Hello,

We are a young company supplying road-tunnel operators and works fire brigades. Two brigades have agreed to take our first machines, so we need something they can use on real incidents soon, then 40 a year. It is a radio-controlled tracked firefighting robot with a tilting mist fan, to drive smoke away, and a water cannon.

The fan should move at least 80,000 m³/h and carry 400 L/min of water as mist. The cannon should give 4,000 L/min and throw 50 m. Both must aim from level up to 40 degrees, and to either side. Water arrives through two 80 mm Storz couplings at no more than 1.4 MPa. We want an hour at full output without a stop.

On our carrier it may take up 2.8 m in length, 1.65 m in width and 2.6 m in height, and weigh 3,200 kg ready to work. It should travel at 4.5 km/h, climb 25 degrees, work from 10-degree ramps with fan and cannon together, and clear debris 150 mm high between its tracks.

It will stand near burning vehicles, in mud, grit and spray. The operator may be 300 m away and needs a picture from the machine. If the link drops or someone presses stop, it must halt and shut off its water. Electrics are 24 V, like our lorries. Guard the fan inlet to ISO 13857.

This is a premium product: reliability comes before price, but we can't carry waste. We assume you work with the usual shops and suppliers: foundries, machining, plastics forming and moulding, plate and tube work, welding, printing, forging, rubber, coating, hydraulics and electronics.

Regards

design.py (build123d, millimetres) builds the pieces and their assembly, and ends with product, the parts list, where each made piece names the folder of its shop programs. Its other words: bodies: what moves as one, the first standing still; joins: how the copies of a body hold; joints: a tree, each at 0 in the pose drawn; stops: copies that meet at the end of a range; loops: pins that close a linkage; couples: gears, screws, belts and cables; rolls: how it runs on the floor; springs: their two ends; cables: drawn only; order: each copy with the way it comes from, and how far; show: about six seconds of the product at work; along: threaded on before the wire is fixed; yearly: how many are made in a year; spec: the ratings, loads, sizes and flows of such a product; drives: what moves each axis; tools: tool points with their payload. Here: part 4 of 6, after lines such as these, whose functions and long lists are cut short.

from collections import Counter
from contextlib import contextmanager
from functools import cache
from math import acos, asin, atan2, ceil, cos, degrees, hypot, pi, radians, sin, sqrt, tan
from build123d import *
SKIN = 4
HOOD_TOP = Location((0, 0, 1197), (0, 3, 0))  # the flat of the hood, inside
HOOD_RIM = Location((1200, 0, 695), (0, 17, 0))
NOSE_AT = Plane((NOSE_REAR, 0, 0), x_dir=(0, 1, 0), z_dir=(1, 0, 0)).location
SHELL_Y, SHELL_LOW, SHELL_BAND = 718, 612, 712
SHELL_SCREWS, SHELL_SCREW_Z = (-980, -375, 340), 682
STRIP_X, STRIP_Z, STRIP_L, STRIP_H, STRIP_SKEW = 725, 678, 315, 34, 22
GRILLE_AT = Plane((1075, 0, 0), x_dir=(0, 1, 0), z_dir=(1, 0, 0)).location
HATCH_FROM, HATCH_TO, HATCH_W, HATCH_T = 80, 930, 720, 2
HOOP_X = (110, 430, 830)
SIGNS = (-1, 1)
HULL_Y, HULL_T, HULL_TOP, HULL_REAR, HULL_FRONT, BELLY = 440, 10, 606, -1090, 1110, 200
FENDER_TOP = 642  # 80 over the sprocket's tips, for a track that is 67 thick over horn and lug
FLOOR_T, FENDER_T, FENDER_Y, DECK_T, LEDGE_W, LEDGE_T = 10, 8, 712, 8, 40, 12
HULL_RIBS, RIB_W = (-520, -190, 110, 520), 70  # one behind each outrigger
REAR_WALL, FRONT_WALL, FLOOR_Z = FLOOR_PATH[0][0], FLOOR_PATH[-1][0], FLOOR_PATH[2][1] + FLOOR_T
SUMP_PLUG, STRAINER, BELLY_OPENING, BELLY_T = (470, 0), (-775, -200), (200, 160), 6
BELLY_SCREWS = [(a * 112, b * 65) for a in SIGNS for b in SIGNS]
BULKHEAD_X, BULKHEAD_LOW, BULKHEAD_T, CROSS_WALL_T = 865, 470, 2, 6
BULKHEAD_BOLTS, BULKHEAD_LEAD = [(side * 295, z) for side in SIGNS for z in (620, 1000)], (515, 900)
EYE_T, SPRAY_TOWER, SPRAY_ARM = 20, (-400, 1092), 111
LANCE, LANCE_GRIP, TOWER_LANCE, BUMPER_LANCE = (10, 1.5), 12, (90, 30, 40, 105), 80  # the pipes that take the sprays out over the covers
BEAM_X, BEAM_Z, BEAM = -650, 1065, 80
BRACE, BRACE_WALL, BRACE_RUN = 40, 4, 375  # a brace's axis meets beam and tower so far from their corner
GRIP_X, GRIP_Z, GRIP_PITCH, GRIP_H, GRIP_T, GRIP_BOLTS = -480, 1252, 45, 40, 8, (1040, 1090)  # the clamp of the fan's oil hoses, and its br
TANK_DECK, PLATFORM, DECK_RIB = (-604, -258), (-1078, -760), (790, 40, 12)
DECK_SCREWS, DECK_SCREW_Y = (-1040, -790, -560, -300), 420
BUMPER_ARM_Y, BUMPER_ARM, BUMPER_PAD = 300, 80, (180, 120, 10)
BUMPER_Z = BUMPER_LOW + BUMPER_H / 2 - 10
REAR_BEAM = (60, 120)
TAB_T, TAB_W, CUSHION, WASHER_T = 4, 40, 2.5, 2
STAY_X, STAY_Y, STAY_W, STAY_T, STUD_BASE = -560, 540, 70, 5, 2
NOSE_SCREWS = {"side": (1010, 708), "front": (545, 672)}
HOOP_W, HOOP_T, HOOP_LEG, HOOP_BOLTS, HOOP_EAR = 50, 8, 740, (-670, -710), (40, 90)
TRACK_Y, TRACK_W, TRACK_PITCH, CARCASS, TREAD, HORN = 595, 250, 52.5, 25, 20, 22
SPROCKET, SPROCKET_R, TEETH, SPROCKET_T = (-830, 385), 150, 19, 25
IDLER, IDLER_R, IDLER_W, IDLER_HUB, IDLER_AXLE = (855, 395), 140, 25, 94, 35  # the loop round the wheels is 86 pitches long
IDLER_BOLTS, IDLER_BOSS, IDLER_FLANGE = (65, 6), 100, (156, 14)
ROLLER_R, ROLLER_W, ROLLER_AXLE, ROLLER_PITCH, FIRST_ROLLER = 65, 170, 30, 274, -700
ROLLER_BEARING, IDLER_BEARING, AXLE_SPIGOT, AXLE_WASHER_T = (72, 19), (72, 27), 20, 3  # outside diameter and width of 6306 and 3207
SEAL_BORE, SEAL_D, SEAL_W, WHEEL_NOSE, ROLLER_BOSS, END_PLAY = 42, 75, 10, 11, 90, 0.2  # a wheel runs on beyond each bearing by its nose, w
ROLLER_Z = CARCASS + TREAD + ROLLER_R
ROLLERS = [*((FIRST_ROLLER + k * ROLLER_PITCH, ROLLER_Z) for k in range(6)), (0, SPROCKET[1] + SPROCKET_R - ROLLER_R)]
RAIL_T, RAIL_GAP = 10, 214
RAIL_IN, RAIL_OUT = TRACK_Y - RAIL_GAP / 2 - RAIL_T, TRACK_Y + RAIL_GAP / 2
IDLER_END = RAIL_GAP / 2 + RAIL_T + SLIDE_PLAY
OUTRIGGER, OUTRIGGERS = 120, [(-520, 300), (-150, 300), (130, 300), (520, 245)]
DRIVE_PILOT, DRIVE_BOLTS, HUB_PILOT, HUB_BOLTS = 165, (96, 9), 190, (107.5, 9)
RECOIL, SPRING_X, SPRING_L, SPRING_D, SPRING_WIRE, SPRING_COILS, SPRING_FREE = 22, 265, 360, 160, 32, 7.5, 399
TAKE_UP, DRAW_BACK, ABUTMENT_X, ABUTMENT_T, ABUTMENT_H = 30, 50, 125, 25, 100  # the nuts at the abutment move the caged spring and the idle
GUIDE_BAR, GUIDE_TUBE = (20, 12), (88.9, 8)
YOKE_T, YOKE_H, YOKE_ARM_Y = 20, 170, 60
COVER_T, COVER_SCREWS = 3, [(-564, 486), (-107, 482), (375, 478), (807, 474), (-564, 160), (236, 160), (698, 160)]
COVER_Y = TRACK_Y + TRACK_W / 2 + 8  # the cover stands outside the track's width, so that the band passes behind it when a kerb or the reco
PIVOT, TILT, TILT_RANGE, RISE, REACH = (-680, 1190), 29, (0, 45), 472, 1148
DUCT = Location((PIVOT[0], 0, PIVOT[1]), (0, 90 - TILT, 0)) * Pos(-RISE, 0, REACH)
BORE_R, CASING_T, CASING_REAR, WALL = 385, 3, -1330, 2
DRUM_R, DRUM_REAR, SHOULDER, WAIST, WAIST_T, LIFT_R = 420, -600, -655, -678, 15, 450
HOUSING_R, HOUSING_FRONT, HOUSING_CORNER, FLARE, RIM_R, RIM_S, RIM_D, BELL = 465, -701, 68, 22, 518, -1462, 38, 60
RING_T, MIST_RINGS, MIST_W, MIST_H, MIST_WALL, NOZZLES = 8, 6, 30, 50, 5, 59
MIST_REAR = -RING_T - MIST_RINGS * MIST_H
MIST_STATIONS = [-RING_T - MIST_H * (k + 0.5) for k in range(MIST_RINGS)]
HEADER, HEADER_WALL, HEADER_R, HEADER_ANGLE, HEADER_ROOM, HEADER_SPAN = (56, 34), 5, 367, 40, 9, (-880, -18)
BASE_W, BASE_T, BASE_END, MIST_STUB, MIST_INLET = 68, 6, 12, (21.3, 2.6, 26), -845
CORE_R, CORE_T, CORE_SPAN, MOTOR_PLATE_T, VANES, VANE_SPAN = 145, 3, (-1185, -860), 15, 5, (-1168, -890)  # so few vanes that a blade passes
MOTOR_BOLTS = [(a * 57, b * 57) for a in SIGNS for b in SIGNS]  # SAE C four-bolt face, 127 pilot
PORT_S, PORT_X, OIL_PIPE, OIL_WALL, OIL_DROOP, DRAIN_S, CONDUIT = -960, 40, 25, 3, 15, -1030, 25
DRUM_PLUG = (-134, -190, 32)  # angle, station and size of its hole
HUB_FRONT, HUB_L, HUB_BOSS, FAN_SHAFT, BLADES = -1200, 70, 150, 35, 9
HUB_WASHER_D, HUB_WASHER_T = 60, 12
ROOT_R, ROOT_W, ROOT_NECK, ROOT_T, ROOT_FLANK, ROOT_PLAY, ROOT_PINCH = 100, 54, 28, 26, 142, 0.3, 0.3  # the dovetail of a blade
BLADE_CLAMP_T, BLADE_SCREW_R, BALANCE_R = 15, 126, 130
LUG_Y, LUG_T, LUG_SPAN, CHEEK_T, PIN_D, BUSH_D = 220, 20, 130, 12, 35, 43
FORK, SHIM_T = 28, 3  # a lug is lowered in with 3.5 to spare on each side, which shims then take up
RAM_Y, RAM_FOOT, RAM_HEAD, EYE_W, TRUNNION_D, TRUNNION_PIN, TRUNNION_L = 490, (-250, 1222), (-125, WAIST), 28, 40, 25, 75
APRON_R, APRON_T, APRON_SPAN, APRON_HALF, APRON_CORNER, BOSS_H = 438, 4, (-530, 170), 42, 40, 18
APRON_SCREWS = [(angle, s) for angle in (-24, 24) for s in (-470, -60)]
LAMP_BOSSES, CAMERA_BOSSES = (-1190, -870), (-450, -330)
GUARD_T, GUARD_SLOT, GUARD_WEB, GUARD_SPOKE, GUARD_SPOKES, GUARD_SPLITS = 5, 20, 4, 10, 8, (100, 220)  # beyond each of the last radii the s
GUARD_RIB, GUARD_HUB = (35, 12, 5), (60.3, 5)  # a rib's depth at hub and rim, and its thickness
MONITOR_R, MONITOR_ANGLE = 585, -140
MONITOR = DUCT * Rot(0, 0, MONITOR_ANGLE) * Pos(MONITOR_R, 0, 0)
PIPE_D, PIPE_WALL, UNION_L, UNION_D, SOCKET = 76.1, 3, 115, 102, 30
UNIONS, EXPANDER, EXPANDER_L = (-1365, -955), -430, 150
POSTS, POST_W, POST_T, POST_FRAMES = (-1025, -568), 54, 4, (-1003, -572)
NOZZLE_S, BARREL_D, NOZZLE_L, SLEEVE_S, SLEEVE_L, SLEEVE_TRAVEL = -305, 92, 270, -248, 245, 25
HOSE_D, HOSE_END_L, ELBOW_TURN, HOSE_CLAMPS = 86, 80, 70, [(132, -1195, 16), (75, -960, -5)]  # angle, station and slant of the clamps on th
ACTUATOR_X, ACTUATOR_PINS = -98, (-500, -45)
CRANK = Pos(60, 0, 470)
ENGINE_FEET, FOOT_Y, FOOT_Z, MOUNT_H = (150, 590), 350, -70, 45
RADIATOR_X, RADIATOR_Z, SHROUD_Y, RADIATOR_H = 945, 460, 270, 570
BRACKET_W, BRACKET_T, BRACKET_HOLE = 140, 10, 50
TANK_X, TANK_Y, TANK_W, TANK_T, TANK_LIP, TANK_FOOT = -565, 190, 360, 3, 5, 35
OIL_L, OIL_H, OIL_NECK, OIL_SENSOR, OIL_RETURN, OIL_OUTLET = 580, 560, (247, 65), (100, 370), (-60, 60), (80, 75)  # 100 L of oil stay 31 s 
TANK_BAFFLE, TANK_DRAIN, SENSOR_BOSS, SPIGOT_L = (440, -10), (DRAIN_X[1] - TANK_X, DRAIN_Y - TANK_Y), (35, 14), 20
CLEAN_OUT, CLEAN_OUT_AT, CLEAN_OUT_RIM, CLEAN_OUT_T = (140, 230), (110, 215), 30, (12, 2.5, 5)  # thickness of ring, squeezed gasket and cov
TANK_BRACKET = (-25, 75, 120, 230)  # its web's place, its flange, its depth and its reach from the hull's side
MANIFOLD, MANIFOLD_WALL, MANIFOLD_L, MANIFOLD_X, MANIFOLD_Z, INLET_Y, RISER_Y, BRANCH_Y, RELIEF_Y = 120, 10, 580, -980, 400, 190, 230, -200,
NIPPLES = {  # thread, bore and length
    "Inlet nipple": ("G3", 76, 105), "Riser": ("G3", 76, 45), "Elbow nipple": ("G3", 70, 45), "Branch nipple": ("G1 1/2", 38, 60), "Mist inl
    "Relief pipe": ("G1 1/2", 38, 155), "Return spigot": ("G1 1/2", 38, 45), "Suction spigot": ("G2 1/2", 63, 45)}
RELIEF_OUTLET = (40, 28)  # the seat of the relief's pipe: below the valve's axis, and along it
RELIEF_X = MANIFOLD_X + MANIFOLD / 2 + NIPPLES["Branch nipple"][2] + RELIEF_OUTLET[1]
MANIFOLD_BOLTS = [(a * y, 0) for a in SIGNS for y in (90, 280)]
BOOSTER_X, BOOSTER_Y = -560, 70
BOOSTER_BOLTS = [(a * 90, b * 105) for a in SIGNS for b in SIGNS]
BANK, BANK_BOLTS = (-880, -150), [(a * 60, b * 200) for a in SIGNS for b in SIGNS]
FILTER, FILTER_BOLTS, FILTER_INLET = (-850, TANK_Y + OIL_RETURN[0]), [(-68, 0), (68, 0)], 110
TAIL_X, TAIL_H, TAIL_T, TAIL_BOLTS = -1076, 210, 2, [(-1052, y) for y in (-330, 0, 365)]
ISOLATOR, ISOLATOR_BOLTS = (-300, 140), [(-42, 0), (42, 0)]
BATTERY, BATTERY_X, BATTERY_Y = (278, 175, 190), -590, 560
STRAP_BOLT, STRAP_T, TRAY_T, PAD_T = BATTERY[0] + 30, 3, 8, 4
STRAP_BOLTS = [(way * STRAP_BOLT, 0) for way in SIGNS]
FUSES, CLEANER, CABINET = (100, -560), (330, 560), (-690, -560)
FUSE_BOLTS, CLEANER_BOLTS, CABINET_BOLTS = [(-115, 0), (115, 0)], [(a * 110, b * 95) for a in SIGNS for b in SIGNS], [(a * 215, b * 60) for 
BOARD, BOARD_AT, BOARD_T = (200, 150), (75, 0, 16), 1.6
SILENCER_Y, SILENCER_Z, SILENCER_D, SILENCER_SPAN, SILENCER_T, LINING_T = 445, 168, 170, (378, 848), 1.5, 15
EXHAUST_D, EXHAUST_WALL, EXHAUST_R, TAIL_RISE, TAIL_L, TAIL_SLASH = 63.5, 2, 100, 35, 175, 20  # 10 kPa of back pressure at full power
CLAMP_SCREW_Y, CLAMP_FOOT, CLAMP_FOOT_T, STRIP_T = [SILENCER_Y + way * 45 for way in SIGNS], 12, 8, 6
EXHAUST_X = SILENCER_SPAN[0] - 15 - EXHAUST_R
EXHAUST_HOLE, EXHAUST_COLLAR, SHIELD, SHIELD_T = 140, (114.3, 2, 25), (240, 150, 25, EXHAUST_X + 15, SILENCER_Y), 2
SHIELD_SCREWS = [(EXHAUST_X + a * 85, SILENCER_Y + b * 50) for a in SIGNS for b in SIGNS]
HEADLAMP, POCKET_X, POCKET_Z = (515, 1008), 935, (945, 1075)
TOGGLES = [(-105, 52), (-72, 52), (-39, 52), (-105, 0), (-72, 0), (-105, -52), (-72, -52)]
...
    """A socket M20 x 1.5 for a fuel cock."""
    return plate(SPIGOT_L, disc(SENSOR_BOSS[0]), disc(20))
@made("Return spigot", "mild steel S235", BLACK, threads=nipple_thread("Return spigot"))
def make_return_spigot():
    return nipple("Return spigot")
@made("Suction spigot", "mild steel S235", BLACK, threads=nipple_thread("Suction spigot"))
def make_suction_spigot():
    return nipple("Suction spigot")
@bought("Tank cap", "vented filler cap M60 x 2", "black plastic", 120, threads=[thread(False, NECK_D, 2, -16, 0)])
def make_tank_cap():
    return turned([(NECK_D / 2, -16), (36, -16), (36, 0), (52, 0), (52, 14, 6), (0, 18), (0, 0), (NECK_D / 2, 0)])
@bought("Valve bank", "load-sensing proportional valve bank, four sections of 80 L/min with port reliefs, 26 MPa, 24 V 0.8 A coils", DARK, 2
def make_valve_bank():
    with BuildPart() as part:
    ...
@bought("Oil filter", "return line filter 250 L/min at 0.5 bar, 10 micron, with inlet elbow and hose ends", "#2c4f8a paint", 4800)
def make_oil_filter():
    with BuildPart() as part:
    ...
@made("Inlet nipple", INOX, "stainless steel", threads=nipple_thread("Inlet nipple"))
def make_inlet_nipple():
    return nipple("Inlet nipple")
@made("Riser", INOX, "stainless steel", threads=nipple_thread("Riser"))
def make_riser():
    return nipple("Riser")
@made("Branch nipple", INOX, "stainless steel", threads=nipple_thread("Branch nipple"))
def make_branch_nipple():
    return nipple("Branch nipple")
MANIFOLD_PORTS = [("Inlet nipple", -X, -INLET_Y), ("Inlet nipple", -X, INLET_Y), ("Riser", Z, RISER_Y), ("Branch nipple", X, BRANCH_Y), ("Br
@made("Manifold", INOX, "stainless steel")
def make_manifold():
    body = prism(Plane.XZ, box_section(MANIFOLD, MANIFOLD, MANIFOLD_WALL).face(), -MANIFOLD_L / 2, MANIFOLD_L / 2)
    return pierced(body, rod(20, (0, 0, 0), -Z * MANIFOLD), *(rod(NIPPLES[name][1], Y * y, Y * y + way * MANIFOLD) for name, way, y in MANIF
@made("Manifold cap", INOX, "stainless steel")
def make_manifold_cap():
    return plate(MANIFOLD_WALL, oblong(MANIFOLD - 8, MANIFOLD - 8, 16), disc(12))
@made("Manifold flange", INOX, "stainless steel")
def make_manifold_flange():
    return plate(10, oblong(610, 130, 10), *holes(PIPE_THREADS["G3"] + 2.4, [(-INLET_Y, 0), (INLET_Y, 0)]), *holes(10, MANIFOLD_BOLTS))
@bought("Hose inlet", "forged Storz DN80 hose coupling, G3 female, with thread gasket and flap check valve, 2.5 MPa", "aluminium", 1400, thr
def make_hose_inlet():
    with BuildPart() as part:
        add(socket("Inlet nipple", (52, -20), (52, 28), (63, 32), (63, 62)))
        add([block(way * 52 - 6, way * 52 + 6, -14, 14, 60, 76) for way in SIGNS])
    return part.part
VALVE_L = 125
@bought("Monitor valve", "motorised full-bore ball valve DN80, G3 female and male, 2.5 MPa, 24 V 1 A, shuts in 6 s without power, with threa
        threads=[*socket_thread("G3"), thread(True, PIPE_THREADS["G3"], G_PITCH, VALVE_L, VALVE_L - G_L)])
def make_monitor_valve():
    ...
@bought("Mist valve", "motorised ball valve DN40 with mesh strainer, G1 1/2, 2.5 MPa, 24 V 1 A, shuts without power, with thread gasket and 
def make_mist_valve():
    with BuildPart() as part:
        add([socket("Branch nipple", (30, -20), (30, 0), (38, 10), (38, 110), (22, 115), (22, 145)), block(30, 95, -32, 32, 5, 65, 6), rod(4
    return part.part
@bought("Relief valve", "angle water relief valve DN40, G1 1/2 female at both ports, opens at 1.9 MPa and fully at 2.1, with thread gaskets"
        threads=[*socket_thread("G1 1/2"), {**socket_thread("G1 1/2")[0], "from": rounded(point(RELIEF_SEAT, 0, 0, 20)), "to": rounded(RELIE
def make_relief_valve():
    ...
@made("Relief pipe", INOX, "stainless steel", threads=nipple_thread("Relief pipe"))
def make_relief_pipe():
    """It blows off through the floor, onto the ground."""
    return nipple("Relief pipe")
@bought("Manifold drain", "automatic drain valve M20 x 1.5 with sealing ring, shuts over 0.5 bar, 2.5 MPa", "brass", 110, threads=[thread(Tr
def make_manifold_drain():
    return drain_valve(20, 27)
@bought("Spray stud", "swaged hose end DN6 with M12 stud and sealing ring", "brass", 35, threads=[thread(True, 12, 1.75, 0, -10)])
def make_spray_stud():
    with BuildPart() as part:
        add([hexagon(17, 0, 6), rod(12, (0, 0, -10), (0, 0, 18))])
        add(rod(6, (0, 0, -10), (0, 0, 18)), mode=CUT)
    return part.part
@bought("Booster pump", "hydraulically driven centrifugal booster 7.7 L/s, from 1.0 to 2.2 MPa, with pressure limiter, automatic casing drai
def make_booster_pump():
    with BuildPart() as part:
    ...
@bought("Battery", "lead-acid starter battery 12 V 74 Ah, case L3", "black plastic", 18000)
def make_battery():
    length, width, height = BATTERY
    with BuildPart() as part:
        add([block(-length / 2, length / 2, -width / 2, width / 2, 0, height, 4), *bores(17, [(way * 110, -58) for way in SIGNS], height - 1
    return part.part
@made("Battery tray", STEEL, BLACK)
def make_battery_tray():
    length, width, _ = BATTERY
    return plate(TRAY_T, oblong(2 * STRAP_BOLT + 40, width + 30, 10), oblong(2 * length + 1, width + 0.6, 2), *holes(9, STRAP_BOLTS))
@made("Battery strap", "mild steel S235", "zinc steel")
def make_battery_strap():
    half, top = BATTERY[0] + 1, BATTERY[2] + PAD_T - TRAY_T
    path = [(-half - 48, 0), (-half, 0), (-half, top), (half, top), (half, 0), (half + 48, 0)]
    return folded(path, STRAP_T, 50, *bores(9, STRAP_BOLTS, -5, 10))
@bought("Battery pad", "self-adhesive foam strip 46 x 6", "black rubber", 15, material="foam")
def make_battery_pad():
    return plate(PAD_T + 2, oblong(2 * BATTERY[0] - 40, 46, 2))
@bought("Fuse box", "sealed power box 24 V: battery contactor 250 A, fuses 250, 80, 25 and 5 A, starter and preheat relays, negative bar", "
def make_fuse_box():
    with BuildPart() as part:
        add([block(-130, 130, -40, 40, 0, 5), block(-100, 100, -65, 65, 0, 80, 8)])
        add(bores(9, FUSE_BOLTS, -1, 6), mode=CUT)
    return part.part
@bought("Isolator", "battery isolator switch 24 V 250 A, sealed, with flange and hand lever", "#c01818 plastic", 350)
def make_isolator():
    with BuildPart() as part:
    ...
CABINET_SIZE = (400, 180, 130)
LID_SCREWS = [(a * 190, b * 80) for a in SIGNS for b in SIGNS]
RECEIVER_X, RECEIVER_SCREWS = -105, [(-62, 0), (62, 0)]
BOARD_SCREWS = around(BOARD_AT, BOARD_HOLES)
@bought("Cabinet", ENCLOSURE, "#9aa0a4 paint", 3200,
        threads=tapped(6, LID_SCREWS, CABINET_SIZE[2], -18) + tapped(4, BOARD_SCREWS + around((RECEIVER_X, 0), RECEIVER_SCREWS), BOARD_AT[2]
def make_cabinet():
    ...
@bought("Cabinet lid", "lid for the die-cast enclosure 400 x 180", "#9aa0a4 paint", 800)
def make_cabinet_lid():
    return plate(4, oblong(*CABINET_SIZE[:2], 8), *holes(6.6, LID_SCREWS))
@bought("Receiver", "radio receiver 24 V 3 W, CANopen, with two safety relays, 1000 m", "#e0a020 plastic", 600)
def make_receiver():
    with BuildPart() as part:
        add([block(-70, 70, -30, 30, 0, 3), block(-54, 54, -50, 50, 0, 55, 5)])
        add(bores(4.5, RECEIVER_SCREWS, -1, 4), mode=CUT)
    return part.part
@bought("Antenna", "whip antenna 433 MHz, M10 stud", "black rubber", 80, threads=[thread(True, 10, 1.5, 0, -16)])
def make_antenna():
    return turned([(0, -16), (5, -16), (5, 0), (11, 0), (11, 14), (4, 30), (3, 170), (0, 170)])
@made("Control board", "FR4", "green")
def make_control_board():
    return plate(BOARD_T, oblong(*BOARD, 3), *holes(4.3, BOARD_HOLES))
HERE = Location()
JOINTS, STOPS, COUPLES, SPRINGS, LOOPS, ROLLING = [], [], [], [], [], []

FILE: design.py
def joint(name, kind, on, at, axis, **more):
    JOINTS.append({"name": name, "type": kind, "on": on, "moves": name, "at": rounded(at), "axis": rounded(axis), **more})


def lateral(side, x, y, z):
    """With z pointing outward on that side, and x forward."""
    return facing((x, side * y, z), side * Y, X)


def elbow_mouth(bend):
    """The far end of an elbow, with z pointing out of it."""
    first, radius, angle, last = bend
    return Pos(radius, 0, first) * Rot(0, angle, 0) * Pos(-radius, 0, last)


def cover_screw(at):
    put("Cover spacer", at * Pos(0, 0, -SKIN - CUSHION), 15)
    put("Cover washer", at, 10)
    screws("Button screw", 8, 20, at * Pos(0, 0, WASHER_T))


def weld_nut(seat, holder):
    put(standard("Nut", 8), seat * Pos(0, 0, -CUSHION - TAB_T) * Rot(180, 0, 0), 10, weld=holder)


# Screws and plain nuts go in with medium-strength thread lock; those of the plastic covers have a nylon patch instead. Neither is listed as a join
# hull and track frames: one MAG weldment; the rails are welded up on spacers of the roller axles' length
floor = put("Floor", HERE)
walls, inner_rails, outer_rails, abutments, cheeks = {}, {}, {}, {}, {}
for side, hand in SIDES.items():
    out = side * Y
    with group(f"{hand} side", out, 200):
        wall = walls[side] = put("Hull side", flank(side, HULL_Y, HULL_T), weld=floor)
        put("Ledge", Pos(0, side * DECK_SCREW_Y, HULL_TOP - LEDGE_T), 30, -out, weld=wall)
        rib = put("Tower rib", facing((RAM_FOOT[0] + 6 * side, side * HULL_Y, 0), -side * X, -out), 60, -out, weld=wall)
        put_all("Hull rib", [facing((x + side * HULL_T / 2, side * HULL_Y, 0), -side * X, -out) for x in HULL_RIBS], 80, -out, weld=[wall, floor])
        put("Shell stay", stay_pose(side)[0], 30, out, weld=wall)
        put("Trunnion", lateral(side, RAM_FOOT[0], RAM_Y - EYE_W / 2 - 0.5, RAM_FOOT[1]), 90, weld=[wall, rib])
        for x, z in [*((CRANK.position.X + x, CRANK.position.Z + FOOT_Z - MOUNT_H) for x in ENGINE_FEET), (RADIATOR_X, RADIATOR_Z)]:
            put("Engine bracket", facing((x, side * FOOT_Y, z), Z, out), 30, -out, weld=wall)
put("Cross wall", across(BULKHEAD_X - CROSS_WALL_T), 450, Z, weld=[floor, *walls.values()])
beam = put("Pivot beam", lateral(1, BEAM_X, -HULL_Y, BEAM_Z), 120, Z, weld=list(walls.values()))
rear_beam = put("Rear beam", lateral(1, HULL_REAR - REAR_BEAM[0] / 2, -FENDER_Y, HULL_TOP - REAR_BEAM[1] / 2), 30, -X, weld=list(walls.values()))
for side, hand in SIDES.items():
    wall, out = walls[side], side * Y
    put("Tower brace", facing((BEAM_X, side * HULL_Y, BEAM_Z - BEAM / 2 - BRACE_RUN), Z - out, Z + out), 120, -X, weld=[beam, wall])
    cheeks[side] = [put("Pivot cheek", flank(side, y, CHEEK_T), 80, Z, weld=beam) for y in (LUG_Y - FORK / 2 - CHEEK_T, LUG_Y + FORK / 2)]
    put("Towing eye", floor_panel(0) * facing((65, side * (HULL_Y - EYE_T / 2) - EYE_T / 2, 0), Y, X), 30, -X, weld=[floor, wall])
    collar = put("Drive collar", lateral(side, SPROCKET[0], HULL_Y + HULL_T, SPROCKET[1]), 30, weld=wall)
    outriggers = put_all("Outrigger", [lateral(side, x, HULL_Y + HULL_T, z) for x, z in OUTRIGGERS], 30, weld=wall)
    inner_rails[side] = put("Inner rail", flank(side, RAIL_IN, RAIL_T), 240, out, weld=[collar, *outriggers])
    abutments[side] = put("Abutment", facing((ABUTMENT_X, side * TRACK_Y, IDLER[1]), X, Y), 30, Z, weld=[inner_rails[side], outriggers[2]])
    put("Guide bar", flank(side, RAIL_IN + RAIL_T, GUIDE_BAR[1]) * Pos(0, IDLER[1]), 30, out, weld=inner_rails[side])
    with group(f"{hand} outer rail", out, 30):
        outer_rails[side] = put("Outer rail", flank(side, RAIL_OUT, RAIL_T), weld=[*outriggers, abutments[side]])
        put("Guide bar", flank(side, RAIL_OUT - GUIDE_BAR[1], GUIDE_BAR[1]) * Pos(0, IDLER[1]), 30, -out, weld=outer_rails[side])
        put_all("Cover boss", [lateral(side, x, RAIL_OUT + RAIL_T, z) for x, z in COVER_SCREWS], 20, weld=outer_rails[side])
    fender_plate = put(f"{hand.title()} fender", Pos(0, 0, FENDER_TOP - FENDER_T), 30, out, weld=wall)
    put("Beam cheek", flank(side, FENDER_Y, 6), 30, out, weld=rear_beam)
    for x in SHELL_SCREWS:
        weld_nut(lateral(side, x, SHELL_Y, SHELL_SCREW_Z), put("Shell tab", facing((x, side * (SHELL_Y - CUSHION), SHELL_SCREW_Z), Z, out), 30, weld=fender_plate))
    for kind in NOSE_SCREWS:
        weld_nut(nose_seat(kind, side), put(f"{kind.title()} nose tab", nose_tab_pose(kind, side)[0], 30, weld=fender_plate))
put("Battery tray", Pos(BATTERY_X, BATTERY_Y, FENDER_TOP), 20, weld=fender_plate)
put("Tank bracket", Pos(0, HULL_Y - TANK_BRACKET[3] / 2, HULL_TOP + DECK_T), 30, -Y, weld=walls[1])
for spot in (SUMP_PLUG, STRAINER):
    at = facing((*spot, FLOOR_Z - FLOOR_T), -Z, X)
    put("Belly plate", at, 20)
    screws("Button screw", 8, 16, at * Pos(0, 0, BELLY_T), BELLY_SCREWS)


def wheel(kind, at, body, on, half, width):
    """A wheel on its axle: the first bearing, the axle from the other side, the second bearing; then grease, and at each end a collar and a seal."""
    rim = put(kind, at, body=body)
    shaft = copy(f"{kind} axle", at, on)
    for way in SIGNS:
        seat = at * Pos(0, 0, way * (half - width / 2) - width / 2)
        step([copy(f"{kind} bearing outer", seat, body, press=rim), copy(f"{kind} bearing inner", seat, on, press=shaft)], heading(at, 0, 0, way), 80)
        if way < 0:
            step([shaft], heading(at, 0, 0, 1), 200)
    for end in (at, at * Rot(180, 0, 0)):
        spacer = put(f"{kind} collar", end * Pos(0, 0, half), 90, body=on, glue=shaft)
        seat = end * Pos(0, 0, half + WHEEL_NOSE - SEAL_W)
        step([copy("Wheel seal case", seat, body, press=rim), copy("Wheel seal sleeve", seat, on, press=spacer)], heading(end, 0, 0, 1), 90)
    joint(body, "hinge", on, at.position, Y)
    return rim, shaft


# running gear
DRIVES = []

for side, hand in SIDES.items():
    out, track, drive, yoke = side * Y, f"Track-{len(PLACES['Track']) + 1}", f"{hand} track", f"{hand} tension"
    at = lateral(side, SPROCKET[0], DRIVE_FACE, SPROCKET[1])
    motor, hub = copy("Travel motor", at), copy("Travel hub", at, drive)
    step([motor, hub], out, 260)
    screws("Cap screw", 12, 25, at * Pos(0, 0, -RAIL_T) * Rot(180, 0, 0), ring_of(*DRIVE_BOLTS), travel=200, then=[500 * X, 1000 * Z])
    sprocket = put("Sprocket", flank(side, DRIVE_FACE + HUB_FACE, SPROCKET_T) * Pos(*SPROCKET), 150, out, drive)
    screws("Cap screw", 12, 40, at * Pos(0, 0, HUB_FACE + SPROCKET_T), ring_of(*HUB_BOLTS), drive)
    joint(drive, "hinge", "frame", at.position, Y)
    # 21 MPa give 2400 N m, or 15 kN a track; half of the pump's 162 L/min gives 90 rpm, or 5.4 km/h
    DRIVES.append({"joint": drive, "by": [motor, hub], "rated": 2400, "peak": 3000, "speed": 540, "brake": True})

    for k, (x, z) in enumerate(ROLLERS):
        name = f"{hand} roller {k + 1}"
        with group(name, **({"way": Z, "travel": 70, "then": [1400 * X]} if z > ROLLER_Z else {"way": -Z, "travel": 140})):
            rim, _ = wheel("Roller", lateral(side, x, TRACK_Y, z), name, "frame", ROLLER_W / 2, ROLLER_BEARING[1])
        COUPLES.append({"follows": name, "drive": drive, "between": [rim, sprocket], "belt": track})
        ROLLING += [[name, rim]] if k == 0 else []
    for face, way, rollers, travel, then in ((RAIL_OUT + RAIL_T, out, ROLLERS, 32, []), (RAIL_IN, -out, ROLLERS[:-1], 32, [-100 * Z]), (RAIL_IN, -out, ROLLERS[-1:], 100, [-100 * X, 900 * Z])):
        seats = [facing((x, side * face, z), way, X) for x, z in rollers]
        put_all("Axle washer", seats, travel, then=then)
        put_all(standard("Bolt", 12, 25), [seat * Pos(0, 0, AXLE_WASHER_T) for seat in seats], travel, then=then)

    # The spring is caged on its rod in a press. The two nuts at the abutment then set the idler, and leave the preload as it is
    line = facing((0, side * TRACK_Y, IDLER[1]), X, Y)
    with group(yoke, X, 900):
        at = lateral(side, IDLER[0], TRACK_Y, IDLER[1])
        joint(yoke, "slide", "frame", at.position, X, range=[-RECOIL, 0])
        wheel("Idler", at, f"{hand} idler", yoke, IDLER_HUB / 2, IDLER_BEARING[1])
        rim = put("Idler disc", at * Pos(0, 0, -IDLER_W / 2), 140, body=f"{hand} idler")
        screws("Cap screw", 10, 40, at * Pos(0, 0, IDLER_W / 2), ring_of(*IDLER_BOLTS), f"{hand} idler")
        for way in SIGNS:
            end = facing(at.position, way * Y, X)
            with group(f"{hand} {'outer' if way == side else 'inner'} yoke arm", way * Y, 90):
                arm = put("Yoke arm", end * Pos(0, 0, YOKE_ARM_Y), body=yoke)
                put("Idler spacer", end * Pos(0, 0, YOKE_ARM_Y + YOKE_T), 30, body=yoke, weld=arm)
            put("End washer", end * Pos(0, 0, IDLER_END), 15, body=yoke)
            screws("Bolt", 12, 25, end * Pos(0, 0, IDLER_END + 5), body=yoke)
        with group(f"{hand} spring pack", -X, 80):
            plates, guides = [], []
            for name, x, way, body in (("Spring seat", SPRING_X, 1, "frame"), ("Yoke plate", YOKE_X, -1, yoke)):
                face = facing(point(line, 0, 0, x), way * X, Y)
                with group(f"{hand} {name.lower()}", X, 240 * (way < 0)):
                    plates.append(put(name, face * Pos(0, 0, -YOKE_T), body=body))
                    guides.append(put("Spring guide", face, 30, body=body, weld=plates[-1]))
                if way > 0:
                    put("Tension rod", line * Pos(0, 0, TIE_FRONT), 450, -X)
                    spring = put("Recoil spring", face, 440)
            nut = put(standard("Nut", 20), line * Pos(0, 0, YOKE_X + YOKE_T), 45)
            put(standard("Nut", 20), line * Pos(0, 0, YOKE_X + YOKE_T + NUT_H), 30)
            for x in (SPRING_X - YOKE_T - NUT_H, ABUTMENT_X + ABUTMENT_T):
                put(standard("Nut", 20), line * Pos(0, 0, x), x, -X)
        for way in SIGNS:
            screws("Cap screw", 12, 40, face * Rot(0, 0, 90 - 90 * way), YOKE_BOLTS[2:], yoke, then=[100 * way * Y])
    put(standard("Nut", 20), line * Pos(0, 0, ABUTMENT_X) * Rot(180, 0, 0), 58, then=[-190 * Z, -70 * X, -150 * Z, -300 * out])
    STOPS += [{"joint": yoke, "at": 0, "between": [plates[1], nut]}, {"joint": yoke, "at": -RECOIL, "between": guides}]
    SPRINGS.append({"copy": spring, "from": ["frame", rounded(point(line, 0, 0, SPRING_X))], "to": [yoke, rounded(point(line, 0, 0, YOKE_X))]})
    COUPLES.append({"follows": f"{hand} idler", "drive": drive, "between": [rim, sprocket], "belt": track})
    step([copy("Track", upright(side * TRACK_Y))], in_place="wound")
    put("Track cover", flank(side, COVER_Y, COVER_T), 30, out)
    screws("Button screw", 8, 16, lateral(side, 0, COVER_Y + COVER_T, 0), [(x, -side * z) for x, z in COVER_SCREWS])

# water
with group("manifold", X, 190, then=[335 * Z, -700 * X]):
    at = Pos(MANIFOLD_X, 0, MANIFOLD_Z)
    manifold = put("Manifold", at)
    caps = {side: at * lateral(side, 0, MANIFOLD_L / 2, 0) for side in SIGNS}
    for cap in caps.values():
        put("Manifold cap", cap, 20, weld=manifold)
    ends, stubs = [], []
    for name, way, y in MANIFOLD_PORTS:
        root = at * facing(Y * y + way * MANIFOLD / 2, way, Y if way.X else X)
        stubs.append(put(name, root, 20, weld=manifold))
        ends.append(root * Pos(0, 0, NIPPLES[name][2]))
    put("Manifold flange", across(REAR_WALL + FLOOR_T) * Pos(0, MANIFOLD_Z), 90, -X, weld=stubs[:2])
    put("Manifold drain", at * facing((0, 0, -MANIFOLD / 2), -Z), 20)
    for cap in caps.values():
        put("Spray stud", cap * Pos(0, 0, MANIFOLD_WALL), 20)
    put("Monitor valve", ends[2], 30)
    put("Mist valve", ends[3] * Rot(0, 0, 90), 30)  # its strainer points down, at a belly plate
    put("Relief valve", ends[4] * Rot(0, 0, 90), 30)
screws("Bolt", 10, 20, facing((REAR_WALL, 0, MANIFOLD_Z), -X, Y), MANIFOLD_BOLTS)
put_all("Hose inlet", ends[:2], 30)
put("Relief pipe", Pos(RELIEF_X, RELIEF_Y, MANIFOLD_Z - RELIEF_OUTLET[0] - NIPPLES["Relief pipe"][2]), 170, -Z)
BOOSTER = Pos(BOOSTER_X, BOOSTER_Y, FLOOR_Z)
put("Booster pump", BOOSTER, 20, then=[200 * X, 1100 * Z])
screws("Bolt", 10, 20, BOOSTER * Pos(0, 0, 10), BOOSTER_BOLTS, travel=500)

# engine
feet = [CRANK * Pos(x, y, FOOT_Z - MOUNT_H) for x, y in FEET]
put_all("Engine mount", feet, 60)
for at in feet:
    screws("Bolt", 10, 16, at * Pos(0, 0, 5), [(-BRACKET_HOLE, 0), (BRACKET_HOLE, 0)])
with group("power pack", Z, 1100):
    put("Engine", CRANK)
    put("Pump stack", CRANK, 30, -X)
    for side in SIGNS:
        screws("Cap screw", 10, 35, CRANK * facing((-14, 0, 0), -X, Y), [(y, z) for y, z in BELL_BOLTS if side * y > 0], travel=50, then=[400 * side * Y])
screws("Bolt", 12, 35, CRANK * Pos(0, 0, FOOT_Z + 15), FEET)
RADIATOR = Pos(RADIATOR_X, 0, RADIATOR_Z)
put("Radiator", RADIATOR, 5, then=[55 * X, 700 * Z])
screws("Bolt", 10, 20, RADIATOR * Pos(0, 0, 8), [(a * BRACKET_HOLE, b * FOOT_Y) for a in SIGNS for b in SIGNS])
with group("bulkhead", Z, 700):
    bulkhead = put("Bulkhead", across(BULKHEAD_X - BULKHEAD_T))
    put_all("Lead grommet", [facing((BULKHEAD_X - BULKHEAD_T / 2, side * BULKHEAD_LEAD[0], BULKHEAD_LEAD[1]), X) for side in SIGNS], 15, snap=bulkhead)
screws("Bolt", 8, 12, facing((BULKHEAD_X - BULKHEAD_T, 0, 0), -X, -Y), BULKHEAD_BOLTS, then=[600 * Z])

# decks, tanks and valves
DECK = Pos(0, 0, HULL_TOP + DECK_T)
with group("tank deck", Z, 560, then=[-15 * X, 200 * Z]):
    tank_deck = put("Tank deck", Pos(0, 0, HULL_TOP))
    put("Deck rib", across(TANK_X - DECK_RIB[2] / 2) * Pos(0, HULL_TOP), 20, -Z, weld=tank_deck)
screws("Bolt", 10, 20, DECK, deck_bolts(TANK_DECK))
FUEL_TANK, OIL_TANK = (DECK * Pos(TANK_X, side * TANK_Y) for side in SIGNS)
FITTING_L = {"Tank neck": NECK_H, "Sensor boss": SENSOR_BOSS[1], "Tank spigot": SPIGOT_L, **{name: length for name, (_, _, length) in NIPPLES.items()}}
FUEL_ENDS, OIL_ENDS = ({key: tank * at * Pos(0, 0, FITTING_L[name]) for key, (name, at, _) in fittings.items()} for tank, fittings in ((FUEL_TANK, FUEL_FITTINGS), (OIL_TANK, OIL_FITTINGS)))
with group("fuel tank", Z, 700):
    back = put("Fuel tank back", FUEL_TANK)
    put("Tank front", FUEL_TANK, 300, X, weld=back)
    put("Tank foot", FUEL_TANK, 20, -X, weld=back)
    for name, at, _ in FUEL_FITTINGS.values():
        put(name, FUEL_TANK * at, 20, weld=back)
screws("Bolt", 8, 12, FUEL_TANK * Pos(0, 0, TANK_T), FUEL_BOLTS)
with group("oil tank", Z, 5, then=[10 * X, 750 * Z]):
    back = put("Oil tank back", OIL_TANK)
    put("Suction spigot", OIL_TANK * Pos(*OIL_OUTLET, TANK_T), 20, then=[-200 * X], weld=back)  # inside, it holds the strainer clear of the sludge
    put("Tank baffle", OIL_TANK * upright(TANK_BAFFLE[1]), 220, -Y, weld=back)
    front = put("Oil tank front", OIL_TANK, 400, -Y, weld=back)
    for key, (name, at, _) in OIL_FITTINGS.items():
        put(name, OIL_TANK * at, 20, weld=front if key in IN_OIL_FRONT else back)
    at = OIL_TANK * CLEAN_OUT_FACE
    put("Cleanout ring", at, 20, weld=back)
    put("Suction strainer", OIL_TANK * Pos(*OIL_OUTLET, TANK_T + FITTING_L["Suction spigot"]), 90, then=[(CLEAN_OUT_AT[0] - OIL_OUTLET[0]) * X, 250 * Y])
    put("Cleanout gasket", at * Pos(0, 0, CLEAN_OUT_T[0]), 20)
    put("Cleanout cover", at * Pos(0, 0, sum(CLEAN_OUT_T[:2])), 20)
    screws("Bolt", 8, 16, at * Pos(0, 0, sum(CLEAN_OUT_T)), CLEAN_OUT_BOLTS)
screws("Bolt", 8, 12, OIL_TANK * Pos(0, 0, TANK_T), OIL_BOLTS)
for tank_ends in (FUEL_ENDS, OIL_ENDS):
    put("Tank cap", tank_ends["neck"], 25)
    put("Drain plug", tank_ends["drain"], 420)  # through a drain of the floor
put_all("Fuel cock", [FUEL_ENDS["outlet"], FUEL_ENDS["return"]], 20)
put("Fuel sender", FUEL_ENDS["sensor"], 520)
put("Oil sensor", OIL_ENDS["sensor"], 70)
put("Return check valve", OIL_ENDS["return"], 30)
put("Suction valve", OIL_ENDS["outlet"], 25, then=[20 * Y, -215 * X, 50 * Z, -60 * Y, -135 * X, 900 * Z])
put("Platform", Pos(0, 0, HULL_TOP), 60, then=[-1000 * X])
screws("Bolt", 10, 20, DECK, deck_bolts(PLATFORM))
VALVES = DECK * Pos(*BANK)
put("Valve bank", VALVES, 100)
screws("Bolt", 8, 20, VALVES * Pos(0, 0, 10), BANK_BOLTS)
put("Oil filter", DECK * Pos(*FILTER), 100)
screws("Bolt", 8, 16, DECK * Pos(*FILTER, 8), FILTER_BOLTS)
put("Hose bracket", flank(-1, HULL_Y - GRIP_T, GRIP_T), 20, Y, then=[300 * Z])
screws("Bolt", 8, 20, lateral(-1, GRIP_X, HULL_Y + HULL_T, 0), [(0, z) for z in GRIP_BOLTS])
GRIP = facing((GRIP_X, GRIP_T - HULL_Y, GRIP_Z), Y, X)
put("Twin clamp", GRIP, 20)
screws("Bolt", 8, 50, GRIP * Pos(0, 0, GRIP_H + 3))
put("Monitor hose end", ends[2] * Pos(0, 0, VALVE_L), 30)
with group("tail panel", -X, 80):
    put("Tail panel", DECK * Pos(TAIL_X, 0, 0))
    put("Antenna", DECK * Pos(TAIL_X + 24, -200, TAIL_H), 25)
    screws("Nut", 10, 0, DECK * Pos(TAIL_X + 24, -200, TAIL_H - 2) * Rot(180, 0, 0))
screws("Bolt", 8, 10, DECK * Pos(0, 0, 2), TAIL_BOLTS)
ISOLATOR_AT = DECK * facing((TAIL_X, *ISOLATOR), -X, Y)
put("Isolator", ISOLATOR_AT, 50)
screws("Bolt", 8, 16, ISOLATOR_AT * Pos(0, 0, 5), ISOLATOR_BOLTS)
screws("Nut", 8, 0, ISOLATOR_AT * Pos(0, 0, -2) * Rot(180, 0, 0), ISOLATOR_BOLTS, travel=60, then=[300 * Z])

# electrics and air cleaner, on the fenders
FENDER = Pos(0, 0, FENDER_TOP)
BATTERIES = [FENDER * Pos(BATTERY_X + way * (BATTERY[0] + 0.4) / 2, BATTERY_Y) for way in SIGNS]
put_all("Battery", BATTERIES, 100)
with group("battery strap", Z, 220):
    at = FENDER * Pos(BATTERY_X, BATTERY_Y, TRAY_T)
    strap = put("Battery strap", at)
    put("Battery pad", at * Pos(0, 0, BATTERY[2] - TRAY_T - 2), 20, -Z, glue=strap)
screws("Button screw", 8, 20, at * Pos(0, 0, STRAP_T), STRAP_BOLTS)
put("Fuse box", FENDER * Pos(*FUSES), 100)
screws("Bolt", 8, 16, FENDER * Pos(*FUSES, 5), FUSE_BOLTS)
put("Air cleaner", FENDER * Pos(*CLEANER), 100)
screws("Bolt", 8, 16, FENDER * Pos(*CLEANER, 5), CLEANER_BOLTS)
BOX = FENDER * Pos(*CABINET)
put("Cabinet", BOX, 100)
screws("Bolt", 8, 12, BOX * Pos(0, 0, 4), CABINET_BOLTS)
put("Control board", BOX * Pos(*BOARD_AT), 120)
screws("Cap screw", 4, 8, BOX * Pos(0, 0, BOARD_AT[2] + BOARD_T), BOARD_SCREWS, travel=150, then=[-400 * Y])
put("Receiver", BOX * Pos(RECEIVER_X, 0, BOARD_AT[2]), 120)
screws("Cap screw", 4, 10, BOX * Pos(RECEIVER_X, 0, BOARD_AT[2] + 3), RECEIVER_SCREWS)
put("Cabinet lid", BOX * Pos(0, 0, CABINET_SIZE[2]), 20)
screws("Cap screw", 6, 16, BOX * Pos(0, 0, CABINET_SIZE[2] + 4), LID_SCREWS)
for x in HOOP_X:
    with group(f"hoop {HOOP_X.index(x) + 1}", heading(HOOD_TOP, 0, 0, 1), 800):
        hoop = put("Hood hoop", hoop_at(x) * Rot(0, 0, 90))
        if x in HOOP_X[1:]:
            put("Hoop ear", hoop_at(x) * Rot(0, 0, 90), 20, Y, weld=hoop)
    for side in SIGNS:
        screws("Bolt", 10, 20, hoop_at(x) * lateral(side, 0, HULL_Y - HOOP_T, 0) * Rot(180, 0, 0), [(0, side * z) for z in HOOP_BOLTS], travel=30, then=[-10 * X, 900 * Z])

# fan and monitor, built on a bench
AHEAD, FAN = heading(DUCT, 0, 0, 1), "tilt"


def station(s, flip=False):
    return DUCT * Pos(0, 0, s) * Rot(180 * flip, 0, 0)


def on_duct(angle, s, radius):
    return DUCT * radial(angle, s, radius)


joint(FAN, "hinge", "frame", (PIVOT[0], 0, PIVOT[1]), -Y, range=[tilt - TILT for tilt in TILT_RANGE], after={"handset": HANDSET_AWAY})

with group("fan", Z, 500):
    casing = put("Fan casing", DUCT, body=FAN)
    with group("core", -AHEAD, 520):
        core = put("Core drum", DUCT, body=FAN)
        put("Motor plate", station(CORE_SPAN[0]), 30, -AHEAD, FAN, weld=core)
        put("Core ring", station(CORE_SPAN[1] - RING_T), 30, body=FAN, weld=core)
        for k in range(VANES):
            at = DUCT * Rot(0, 0, -90 + 360 * (k + 0.5) / VANES)
            put("Guide vane", at * upright(2), 30, heading(at, 1, 0, 0), FAN, weld=[core, casing])
    frames = [LUG_SPAN / 2 - REACH, -REACH - LUG_SPAN / 2 - RING_T]
    front_frame = put("Housing frame", station(POST_FRAMES[0]), 350, -AHEAD, FAN, weld=casing)
    housing = put("Fan housing", HOUSING_AT, 1200, AHEAD, FAN, weld=[casing, front_frame])
    for s in frames:
        put("Housing frame", station(s), 300, -AHEAD, FAN, weld=[casing, housing])
    rim_tube = put("Rim tube", station(RIM_S), 50, -AHEAD, FAN, weld=housing)
    put("Inlet bell", BELL_AT, 180, body=FAN, weld=[casing, rim_tube])
    with group("waist", AHEAD, 400):
        waist = put("Waist ring", station(WAIST - WAIST_T / 2), body=FAN, weld=casing)
        for side in SIGNS:
            put("Trunnion", DUCT * lateral(side, RAM_HEAD[0], RAM_Y - EYE_W / 2 - 0.5, WAIST), 90, body=FAN, weld=waist)
    shoulder = put("Drum shoulder", station(SHOULDER + WALL), 400, body=FAN, weld=casing)
    post_frame = put("Drum frame", station(POST_FRAMES[1]), 290, body=FAN, weld=casing)
    last = put("Drum frame", station(MIST_REAR - RING_T), 30, body=FAN, weld=casing)  # stainless meets plain steel with 309L filler
    rings, feeds = [], []
    for s in MIST_STATIONS[::-1]:
        with group(f"mist ring {len(rings) + 1}", AHEAD, 30):  # its stub is welded all round on the bench
            rings.append(last := put("Mist ring", station(s), body=FAN, weld=last))
            feeds.append(put("Mist stub", on_duct(HEADER_ANGLE, s, BORE_R + MIST_WALL) * Rot(180, 0, 0), 30, body=FAN, weld=last))
    drum = put("Front drum", DUCT, 620, body=FAN, weld=[shoulder, post_frame])  # to the frame by plug welds, whose holes are not drawn
    put("Mouth ring", station(-RING_T), 30, body=FAN, weld=[drum, last])
    # Stubs and inlet are welded all round in the open base, from inside the duct. The channel then closes it, and the whole is tested at 33 bar
    at = on_duct(HEADER_ANGLE, 0, HEADER_R)
    inward = heading(at, 0, 0, -1)
    base = put("Header base", at, 30, inward, FAN, then=[920 * AHEAD], weld=feeds)
    put("Mist inlet", on_duct(HEADER_ANGLE, MIST_INLET, HEADER_R), 140, body=FAN, weld=[base, housing])
    at = DUCT * Rot(0, 0, HEADER_ANGLE) * Pos(HEADER_R, 0, 0)
    header = put("Mist header", at, 30, inward, FAN, then=[920 * AHEAD], weld=base)
    for end in (Pos(0, 0, HEADER_SPAN[1]), Pos(0, 0, HEADER_SPAN[0]) * Rot(180, 0, 0)):
        put("Header cap", at * end, 50, inward, FAN, then=[920 * AHEAD], weld=[header, base])
    lugs = {}
    for side in SIGNS:
        down = heading(DUCT, 1, 0, 0)
        lugs[side] = copy("Pivot lug", DUCT * facing((RISE, side * LUG_Y - LUG_T / 2, -REACH), Y, -Z), FAN)
        with group(f"{SIDES[side]} lug", down, 60):
            step([lugs[side]])
            for way, s in zip((1, -1), frames):
                put("Saddle", station(s + RING_T * (side < 0), side < 0), 20, AHEAD * way, FAN, weld=[lugs[side], housing])
    for angle, s, radius, under in [*((a, s, DRUM_R, drum) for a, s in APRON_SCREWS), *((180, s, HOUSING_R, housing) for s in LAMP_BOSSES), *((180, s, DRUM_R, drum) for s in CAMERA_BOSSES),
                                    *((a, s, HOUSING_R, housing) for a, s, _ in HOSE_CLAMPS)]:
        put("Boss", on_duct(angle, s, radius), 20, body=FAN, weld=under)
    up = heading(MONITOR, 1, 0, 0)
    posts = [put(name, on_duct(MONITOR_ANGLE, s, 0) * Rot(0, 0, 90), 20, up, FAN, weld=under) for name, s, under in zip(("Rear post", "Front post"), POSTS, (housing, drum))]
    with group("monitor pipe", up, 60):
        union = put("Pipe union", MONITOR * Pos(0, 0, UNIONS[0]), body=FAN)
        at = MONITOR * Pos(0, 0, UNIONS[0] + SOCKET) * Rot(0, 0, ELBOW_TURN) * Rot(0, 180, 0)
        pipe = put("Inlet elbow", at, 40, body=FAN, weld=union)
        put("Elbow nipple", at * elbow_mouth(INLET_BEND), 20, body=FAN, weld=pipe)
        MONITOR_FEED = at * elbow_mouth(INLET_BEND) * Pos(0, 0, NIPPLES["Elbow nipple"][2])
        pipe = put("Rear pipe", MONITOR * Pos(0, 0, PIPE_SPANS[0][0]), 40, body=FAN, weld=[union, posts[0]])
        union = put("Pipe union", MONITOR * Pos(0, 0, UNIONS[1]), 40, body=FAN, weld=pipe)
        pipe = put("Front pipe", MONITOR * Pos(0, 0, PIPE_SPANS[1][0]), 40, body=FAN, weld=[union, posts[1]])
        put("Expander", MONITOR * Pos(0, 0, EXPANDER), 20, body=FAN, weld=pipe)
        lug_at = [MONITOR * Pos(ACTUATOR_X, 0, s) * upright(5) for s in ACTUATOR_PINS]
        put("Pipe lug", lug_at[0], 20, -up, FAN, weld=pipe)

    for side in SIGNS:
        put("Pivot bush", lateral(side, PIVOT[0], LUG_Y, PIVOT[1]), 30, body=FAN, press=lugs[side])
    for angle in NOZZLE_ANGLES:
        put_all("Mist nozzle", [on_duct(angle, s, BORE_R - 0.08) * Rot(180, 0, 0) for s in MIST_STATIONS], 20, body=FAN, then=[340 * AHEAD])
    put("Drum plug", on_duct(*DRUM_PLUG[:2], DRUM_R), 15, body=FAN, snap=drum)
    put_all("Ring drain", [on_duct(0, s, BORE_R + MIST_W) for s in MIST_STATIONS], 20, body=FAN)
    MIST_FEED = on_duct(HEADER_ANGLE, MIST_INLET, HEADER_R + NIPPLES["Mist inlet"][2]) * Rot(0, 0, 160)
    put("Mist hose end", MIST_FEED, 30, body=FAN)
    CLAMPS_AT = [on_duct(angle, s, HOUSING_R + BOSS_H - 0.2) * Rot(0, 0, -slant) for angle, s, slant in HOSE_CLAMPS]
    for at in CLAMPS_AT:
        put("Hose clamp", at, 20, body=FAN)
    at = station(MOTOR_FACE)
    fan_motor, fan_shaft = copy("Fan motor", at, FAN), copy("Fan shaft", at, "impeller")
    OIL_PORTS = [DUCT * facing((way * PORT_X, -PORT_Y - UNION_SEAT, PORT_S), -Y, -Z) for way in SIGNS]
    with group("fan motor", AHEAD, 1300):
        step([fan_motor, fan_shaft])
        unions = put_all("Port union", [port_at * Pos(0, 0, -UNION_SEAT) for port_at in OIL_PORTS], 25, body=FAN)
    for way, spots in zip(SIGNS, (MOTOR_BOLTS[:2], MOTOR_BOLTS[2:])):
        screws("Cap screw", 12, 35, at * Pos(0, 0, 20), spots, FAN, then=[heading(DUCT, 24 * way, 0, 0), 1250 * AHEAD])
    OIL_PIPES = [port_at * Rot(0, 0, OIL_DROOP) for port_at in OIL_PORTS]
    for at, union in zip(OIL_PIPES, unions):  # at each end a nut presses a cutting ring into the pipe; the inner one is drawn up through the open core
        put("Pipe grommet", at * Pos(0, 0, sqrt((HOUSING_R - WALL / 2) ** 2 - PORT_X ** 2) - PORT_Y - UNION_SEAT), 20, body=FAN, snap=housing)
        pipe = put("Oil pipe", at, 470, body=FAN, crimp=union)
        put("Hose union", at * elbow_mouth(OIL_BEND), 30, body=FAN, crimp=pipe)
    seal = put("Pipe grommet", on_duct(-90, DRAIN_S, HOUSING_R - WALL / 2), 20, body=FAN, snap=housing)
    put("Drain conduit", on_duct(-90, DRAIN_S, CORE_R - 8), CONDUIT_L + 10, body=FAN, glue=seal)
    put("Core cover", station(CORE_SPAN[1]), 900, body=FAN)
    screws("Bolt", 8, 12, station(CORE_SPAN[1] + WALL), CORE_SCREWS, FAN)
    put("Fan key", DUCT * facing((FAN_SHAFT / 2 - 5, 0, MOTOR_FACE + (SHAFT_STEP + SHAFT_END) / 2), X, Z), 15, body="impeller", then=[-300 * AHEAD])
    with group("impeller", -AHEAD, 320):
        put("Fan hub", station(HUB_FRONT), body="impeller")
        for angle in BLADE_ANGLES:
            at = station(HUB_FRONT - HUB_L / 2) * Rot(0, 0, angle)
            put("Fan blade", at * Rot(90, 0, 0), 60, -AHEAD, "impeller")
        at = station(HUB_FRONT - HUB_RIM - ROOT_PINCH, True)
        put("Blade clamp", at, 60, body="impeller")
        screws("Cap screw", 10, 40, at * Pos(0, 0, BLADE_CLAMP_T), BLADE_SCREWS, "impeller")
        # The blades are matched by weight, and the impeller is balanced to ISO 21940 G6.3 with washers under these screws; they differ from one to the next and are not drawn
        screws("Bolt", 8, 12, at * Pos(0, 0, BLADE_CLAMP_T), BALANCE_SCREWS, "impeller")
    put("Hub washer", station(HUB_FRONT - HUB_L, True), 240, body="impeller")
    screws("Bolt", 12, 35, station(HUB_FRONT - HUB_L - HUB_WASHER_T, True), body="impeller")
    at = station(RIM_S - RIM_D / 2 - RIVET_FLANGE, True)
    put_all("Rivet nut", [at * Pos(*spot) for spot in GUARD_SCREWS], 20, body=FAN, crimp=rim_tube)
    with group("guard", -AHEAD, 15):
        guard = put("Inlet guard", at, body=FAN)
        guard_hub = put("Guard hub", at * Pos(0, 0, GUARD_T), 20, body=FAN, weld=guard)
        ribs = [at * Rot(0, 0, 360 * (k + 0.5) / GUARD_SPOKES) * Pos(0, 0, GUARD_T) * upright(GUARD_RIB[2] / 2) for k in range(GUARD_SPOKES)]
        put_all("Guard rib", ribs, 50, -AHEAD, FAN, weld=[guard, guard_hub])  # stitched from the hub outward, with the guard clamped flat
    screws("Button screw", 6, 16, at * Pos(0, 0, GUARD_T), GUARD_SCREWS, FAN)
    put("Monitor hose end", MONITOR_FEED, 30, body=FAN)
    put("Apron", DUCT, 30, heading(DUCT, 1, 0, 0), FAN)
    for angle, s in APRON_SCREWS:
        screws("Button screw", 8, 16, on_duct(angle, s, APRON_R + APRON_T), body=FAN)
    for name, bosses, radius in (("Work lamp", LAMP_BOSSES, HOUSING_R), ("Camera", CAMERA_BOSSES, DRUM_R)):
        at = on_duct(180, sum(bosses) / 2, radius + BOSS_H - 0.2)
        put(name, at, 30, body=FAN)
        screws("Bolt", 8, 20, at * Pos(0, 0, 5), [(s - sum(bosses) / 2, 0) for s in bosses], FAN)

    NOZZLE = MONITOR * Pos(0, 0, NOZZLE_S)
    put("Nozzle gasket", NOZZLE * Pos(0, 0, -GASKET_GAP), 40, body=FAN)
    with group("nozzle", AHEAD, 50):
        nozzle = put("Nozzle body", NOZZLE, body=FAN)
        put("Spider", NOZZLE * Pos(0, 0, THREAD_L), 50, -AHEAD, FAN)
        put("Baffle stem", NOZZLE * Pos(0, 0, THREAD_L + SPIDER_T), STEM_L, body=FAN)
        screws("Cap screw", 10, 30, NOZZLE * Pos(0, 0, THREAD_L) * Rot(180, 0, 0), body=FAN, travel=60)
    put("Sleeve seal", NOZZLE * Pos(0, 0, SEAL_Z), 110, body=FAN)
    with group("sleeve", AHEAD, 280):
        sleeve = put("Nozzle sleeve", MONITOR * Pos(0, 0, SLEEVE_S), body="sleeve")
        put("Sleeve lug", lug_at[1], 20, -up, "sleeve", weld=sleeve)
        put("Nozzle guard", MONITOR * Pos(0, 0, SLEEVE_S + SLEEVE_L), 20, body="sleeve", glue=sleeve)
    at = MONITOR * Pos(ACTUATOR_X, 0, ACTUATOR_PINS[0])
    actuator = [copy("Actuator", at, FAN), copy("Actuator rod", at, "sleeve")]
    step(actuator, -up, 26, [heading(MONITOR, 0, -120, 0)])
    for z, body in ((0, FAN), (ACTUATOR_L, "sleeve")):
        screws("Bolt", 8, 35, at * facing((0, 11, z), Y), body=body)
        screws("Lock nut", 8, 0, at * facing((0, -11, z), -Y), body=body)
joint("impeller", "hinge", FAN, DUCT.position, -AHEAD)  # anticlockwise from behind, it blows toward the mouth
joint("sleeve", "slide", FAN, MONITOR.position, AHEAD, range=[0, SLEEVE_TRAVEL])

RAM_L, RAM_LEAN = ram_pose()
RAMS = {side: Location((RAM_FOOT[0], side * RAM_Y, RAM_FOOT[1]), (0, RAM_LEAN, 0)) for side in SIGNS}
for side, hand in SIDES.items():
    put_all("Pivot shim", [lateral(side, PIVOT[0], y, PIVOT[1]) for y in (LUG_Y - FORK / 2, LUG_Y + FORK / 2 - SHIM_T)], 200, (-1, 0, -1.7))
    at = lateral(side, PIVOT[0], LUG_Y + FORK / 2 + CHEEK_T, PIVOT[1])
    put("Pivot pin", at, 70)
    screws("Bolt", 8, 20, at * Pos(0, 0, 8), PIN_BOLTS)
    put("Grease nipple", at * Pos(0, 0, 8), 15)
    foot, head = RAMS[side], RAMS[side] * Pos(0, 0, RAM_L)
    ram = [copy("Ram barrel", foot, f"{hand} barrel"), copy("Ram rod", head, f"{hand} rod")]
    step(ram, side * Y, 60)
    for at, body in ((foot, "frame"), (head, FAN)):
        at = at * lateral(side, 0, EYE_W / 2 + 0.5, 0)
        put("End washer", at, 15, body=body)
        screws("Bolt", 12, 25, at * Pos(0, 0, 5), body=body)
    joint(f"{hand} barrel", "hinge", "frame", foot.position, Y)
    joint(f"{hand} rod", "slide", f"{hand} barrel", foot.position, heading(foot, 0, 0, 1), range=[round(RAM_SHUT - RAM_L, 2), round(RAM_OPEN - RAM_L, 2)])
    LOOPS.append({"between": [f"{hand} rod", FAN], "at": rounded(head.position), "axis": [0, 1, 0]})

# bodywork
SPRAYS = {side: [facing((SPRAY_TOWER[0], side * (HULL_Y + HULL_T), SPRAY_TOWER[1]), side * Y, Z), facing((ARM_START + SPRAY_ARM, side * (BUMPER_ARM_Y - BUMPER_ARM / 2), BUMPER_Z), -side * Y, Z)]
          for side in SIGNS}
for at, _ in SPRAYS.values():
    union = put("Spray union", at, 15)
    lance = put("Tower lance", at * LANCE_AT, 20, crimp=union)
    put("Twin spray nozzle", at * LANCE_AT * elbow_mouth(TOWER_LANCE), 20, crimp=lance)
with group("hood", heading(HOOD_TOP, 1, 0, 0.2), 300):
    hood = put("Hood", HOOD_RIM)
    put("Grille", GRILLE_AT, 30, glue=hood)
    put("Roundel", HERE, 20, X, glue=hood)
    for side, hand in SIDES.items():
        put(f"{hand.title()} gill", HERE, 20, side * Y, glue=hood)
        with group(f"{hand} headlamp", (-1, -side, -0.5), 60):
            put(f"{hand.title()} lamp pocket", HERE, glue=hood)
            at = facing((POCKET_X, side * HEADLAMP[0], HEADLAMP[1]), X)
            put("Headlamp", at, 30)
            behind = at * Pos(0, 0, -4) * Rot(180, 0, 0)
            put("Lamp washer", behind, 20)
            screws("Nut", 10, 0, behind * Pos(0, 0, WASHER_T))
shield_seats = [HOOD_TOP * Pos(*spot) for spot in SHIELD_SCREWS]
put_all("Cover washer", [seat * Pos(0, 0, SKIN) for seat in shield_seats], 15)
put_all("Hatch spacer", [seat * Pos(0, 0, SKIN + WASHER_T) for seat in shield_seats], 15)
at = HOOD_TOP * Pos(0, 0, 2 * SKIN + WASHER_T)
with group("heat shield", heading(HOOD_TOP, 0, 0, 1), 60):
    shield = put("Heat shield", at)
    put("Exhaust collar", at * facing((EXHAUST_X, SILENCER_Y, 0), -Z), 20, weld=shield)
screws("Button screw", 8, 25, at * Pos(0, 0, SHIELD_T), SHIELD_SCREWS)
for seat in shield_seats:
    under, through_vent = seat * Rot(180, 0, 0), [point(HOOD_TOP, EXHAUST_X, 0, 0) - seat.position, 200 * Z]
    put("Cover washer", under, 25, then=through_vent)
    screws("Lock nut", 8, 0, under * Pos(0, 0, WASHER_T), travel=25, then=through_vent)
put_all("Hatch spacer", [HOOD_TOP * Pos(*spot) for spot in HATCH_SCREWS], 15)
put_all("Silencer spacer", [HOOD_TOP * Pos(*spot) for spot in CLAMP_SCREWS], 15)
put("Hatch", HOOD_TOP * Pos(0, 0, SKIN), 5)
with group("silencer", heading(HOOD_TOP, 0, 0, 1), 140):
    shell = put("Silencer shell", SILENCER)
    put("Silencer lining", SILENCER * Pos(0, 0, 5 + CHAMBER), 330)
    for way in SIGNS:
        put("Silencer baffle", SILENCER * Pos(0, 0, (SILENCER_L + way * CHAMBER) / 2 - 1), 200, heading(SILENCER, 0, 0, way), weld=shell)
        put("Silencer lining", SILENCER * Pos(0, 0, 5 + (1 + way) * CHAMBER), 200, heading(SILENCER, 0, 0, way))
    inlet_wall = put("Silencer inlet wall", SILENCER * Pos(0, 0, 3), 20, heading(SILENCER, 0, 0, -1), weld=shell)
    outlet_wall = put("Silencer outlet wall", SILENCER * Pos(0, 0, SILENCER_L - 5), 20, weld=shell)
    EXHAUST = SILENCER * Pos(0, 0, EXHAUST_BEND[0] - 15) * Rot(180, 0, 0)
    pipe = put("Exhaust elbow", EXHAUST, 140, weld=inlet_wall)
    put("Exhaust lagging", EXHAUST * facing((EXHAUST_R + EXHAUST_BEND[3] - LAGGING_L, 0, EXHAUST_BEND[0] + EXHAUST_R), X), LAGGING_L + 10, tie=pipe)
    put("Tail pipe", SILENCER * Pos(-TAIL_RISE, 0, SILENCER_L - 6), 30, weld=outlet_wall)
    for x in HOOP_X[1:]:
        put("Silencer clamp", hoop_at(x), 650, heading(HOOD_TOP, 1, 0, 0), weld=shell)  # drawn tight, then tacked so that heat can't loosen it
    put("Guard strip", HOOD_TOP * Pos(0, SILENCER_Y, CLAMP_TOP), 20)
    screws("Button screw", 6, 16, HOOD_TOP * Pos(0, SILENCER_Y, CLAMP_TOP + STRIP_T), [(x, 0) for x in HOOP_X[1:]])
screws("Button screw", 8, 16, HOOD_TOP * Pos(0, 0, SKIN + HATCH_T), HATCH_SCREWS)
screws("Bolt", 8, 30, HOOD_TOP * Pos(0, 0, CLAMP_FOOT + CLAMP_FOOT_T), CLAMP_SCREWS)


def cushions(seats, tabs):
    for seat, holder in zip(seats, tabs):
        put("Cushion", seat * Pos(0, 0, -CUSHION), 10, glue=holder)


seats = [nose_seat(kind, side) for side in SIGNS for kind in NOSE_SCREWS]
cushions(seats, [f"{kind.title()} nose tab-{k}" for k in (1, 2) for kind in NOSE_SCREWS])
put("Nose", NOSE_AT, 320)
for seat in seats:
    cover_screw(seat * Pos(0, 0, SKIN))
for side, hand in SIDES.items():
    seats = [lateral(side, x, SHELL_Y, SHELL_SCREW_Z) for x in SHELL_SCREWS]
    cushions(seats, [f"Shell tab-{k + 1 + len(seats) * (side > 0)}" for k in range(len(seats))])
    with group(f"{hand} shell", side * Y, 260):
        cover = put(f"{hand.title()} shell", shell_at(side))
        put("Lamp strip", lateral(side, STRIP_X, SHELL_Y, STRIP_Z), 30, -side * Y, glue=cover)
        put("Shell stud", stud_seat(side), 25, heading(stud_seat(side), 0, 0, -1), glue=cover)
        if side < 0:
            PANEL = panel_at()
            with group("switch panel", heading(PANEL, 0, 0, 1), 60):
                panel = put("Switch panel", PANEL, glue=cover)
                behind = PANEL * Pos(0, 0, -PANEL_T)
                put_all("Toggle switch", [PANEL * Pos(*spot) for spot in (*TOGGLES, KEY_AT)], 30)
                put_all("Switch nut", [behind * Pos(*spot) * Rot(180, 0, 0) for spot in (*TOGGLES, KEY_AT)], 30)
                put("Stop button", PANEL * Pos(*STOP_AT), 50)
                put("Stop nut", behind * Pos(*STOP_AT) * Rot(180, 0, 0), 50)
                put("Display", PANEL * Pos(*DISPLAY_AT), 30, glue=panel)
    for seat in seats:
        cover_screw(seat * Pos(0, 0, SKIN))
    under = stud_seat(side) * Pos(0, 0, -STUD_BASE - STAY_T) * Rot(180, 0, 0)
    from_above = [-80 * X, -110 * side * Y, 110 * Z, 400 * side * Y]
    put("Cover washer", under, 20, then=from_above)
    put("Thumb nut", under * Pos(0, 0, WASHER_T), 12, then=from_above)  # slackened by hand over the shell's edge, it lets the stud slide out of the fork
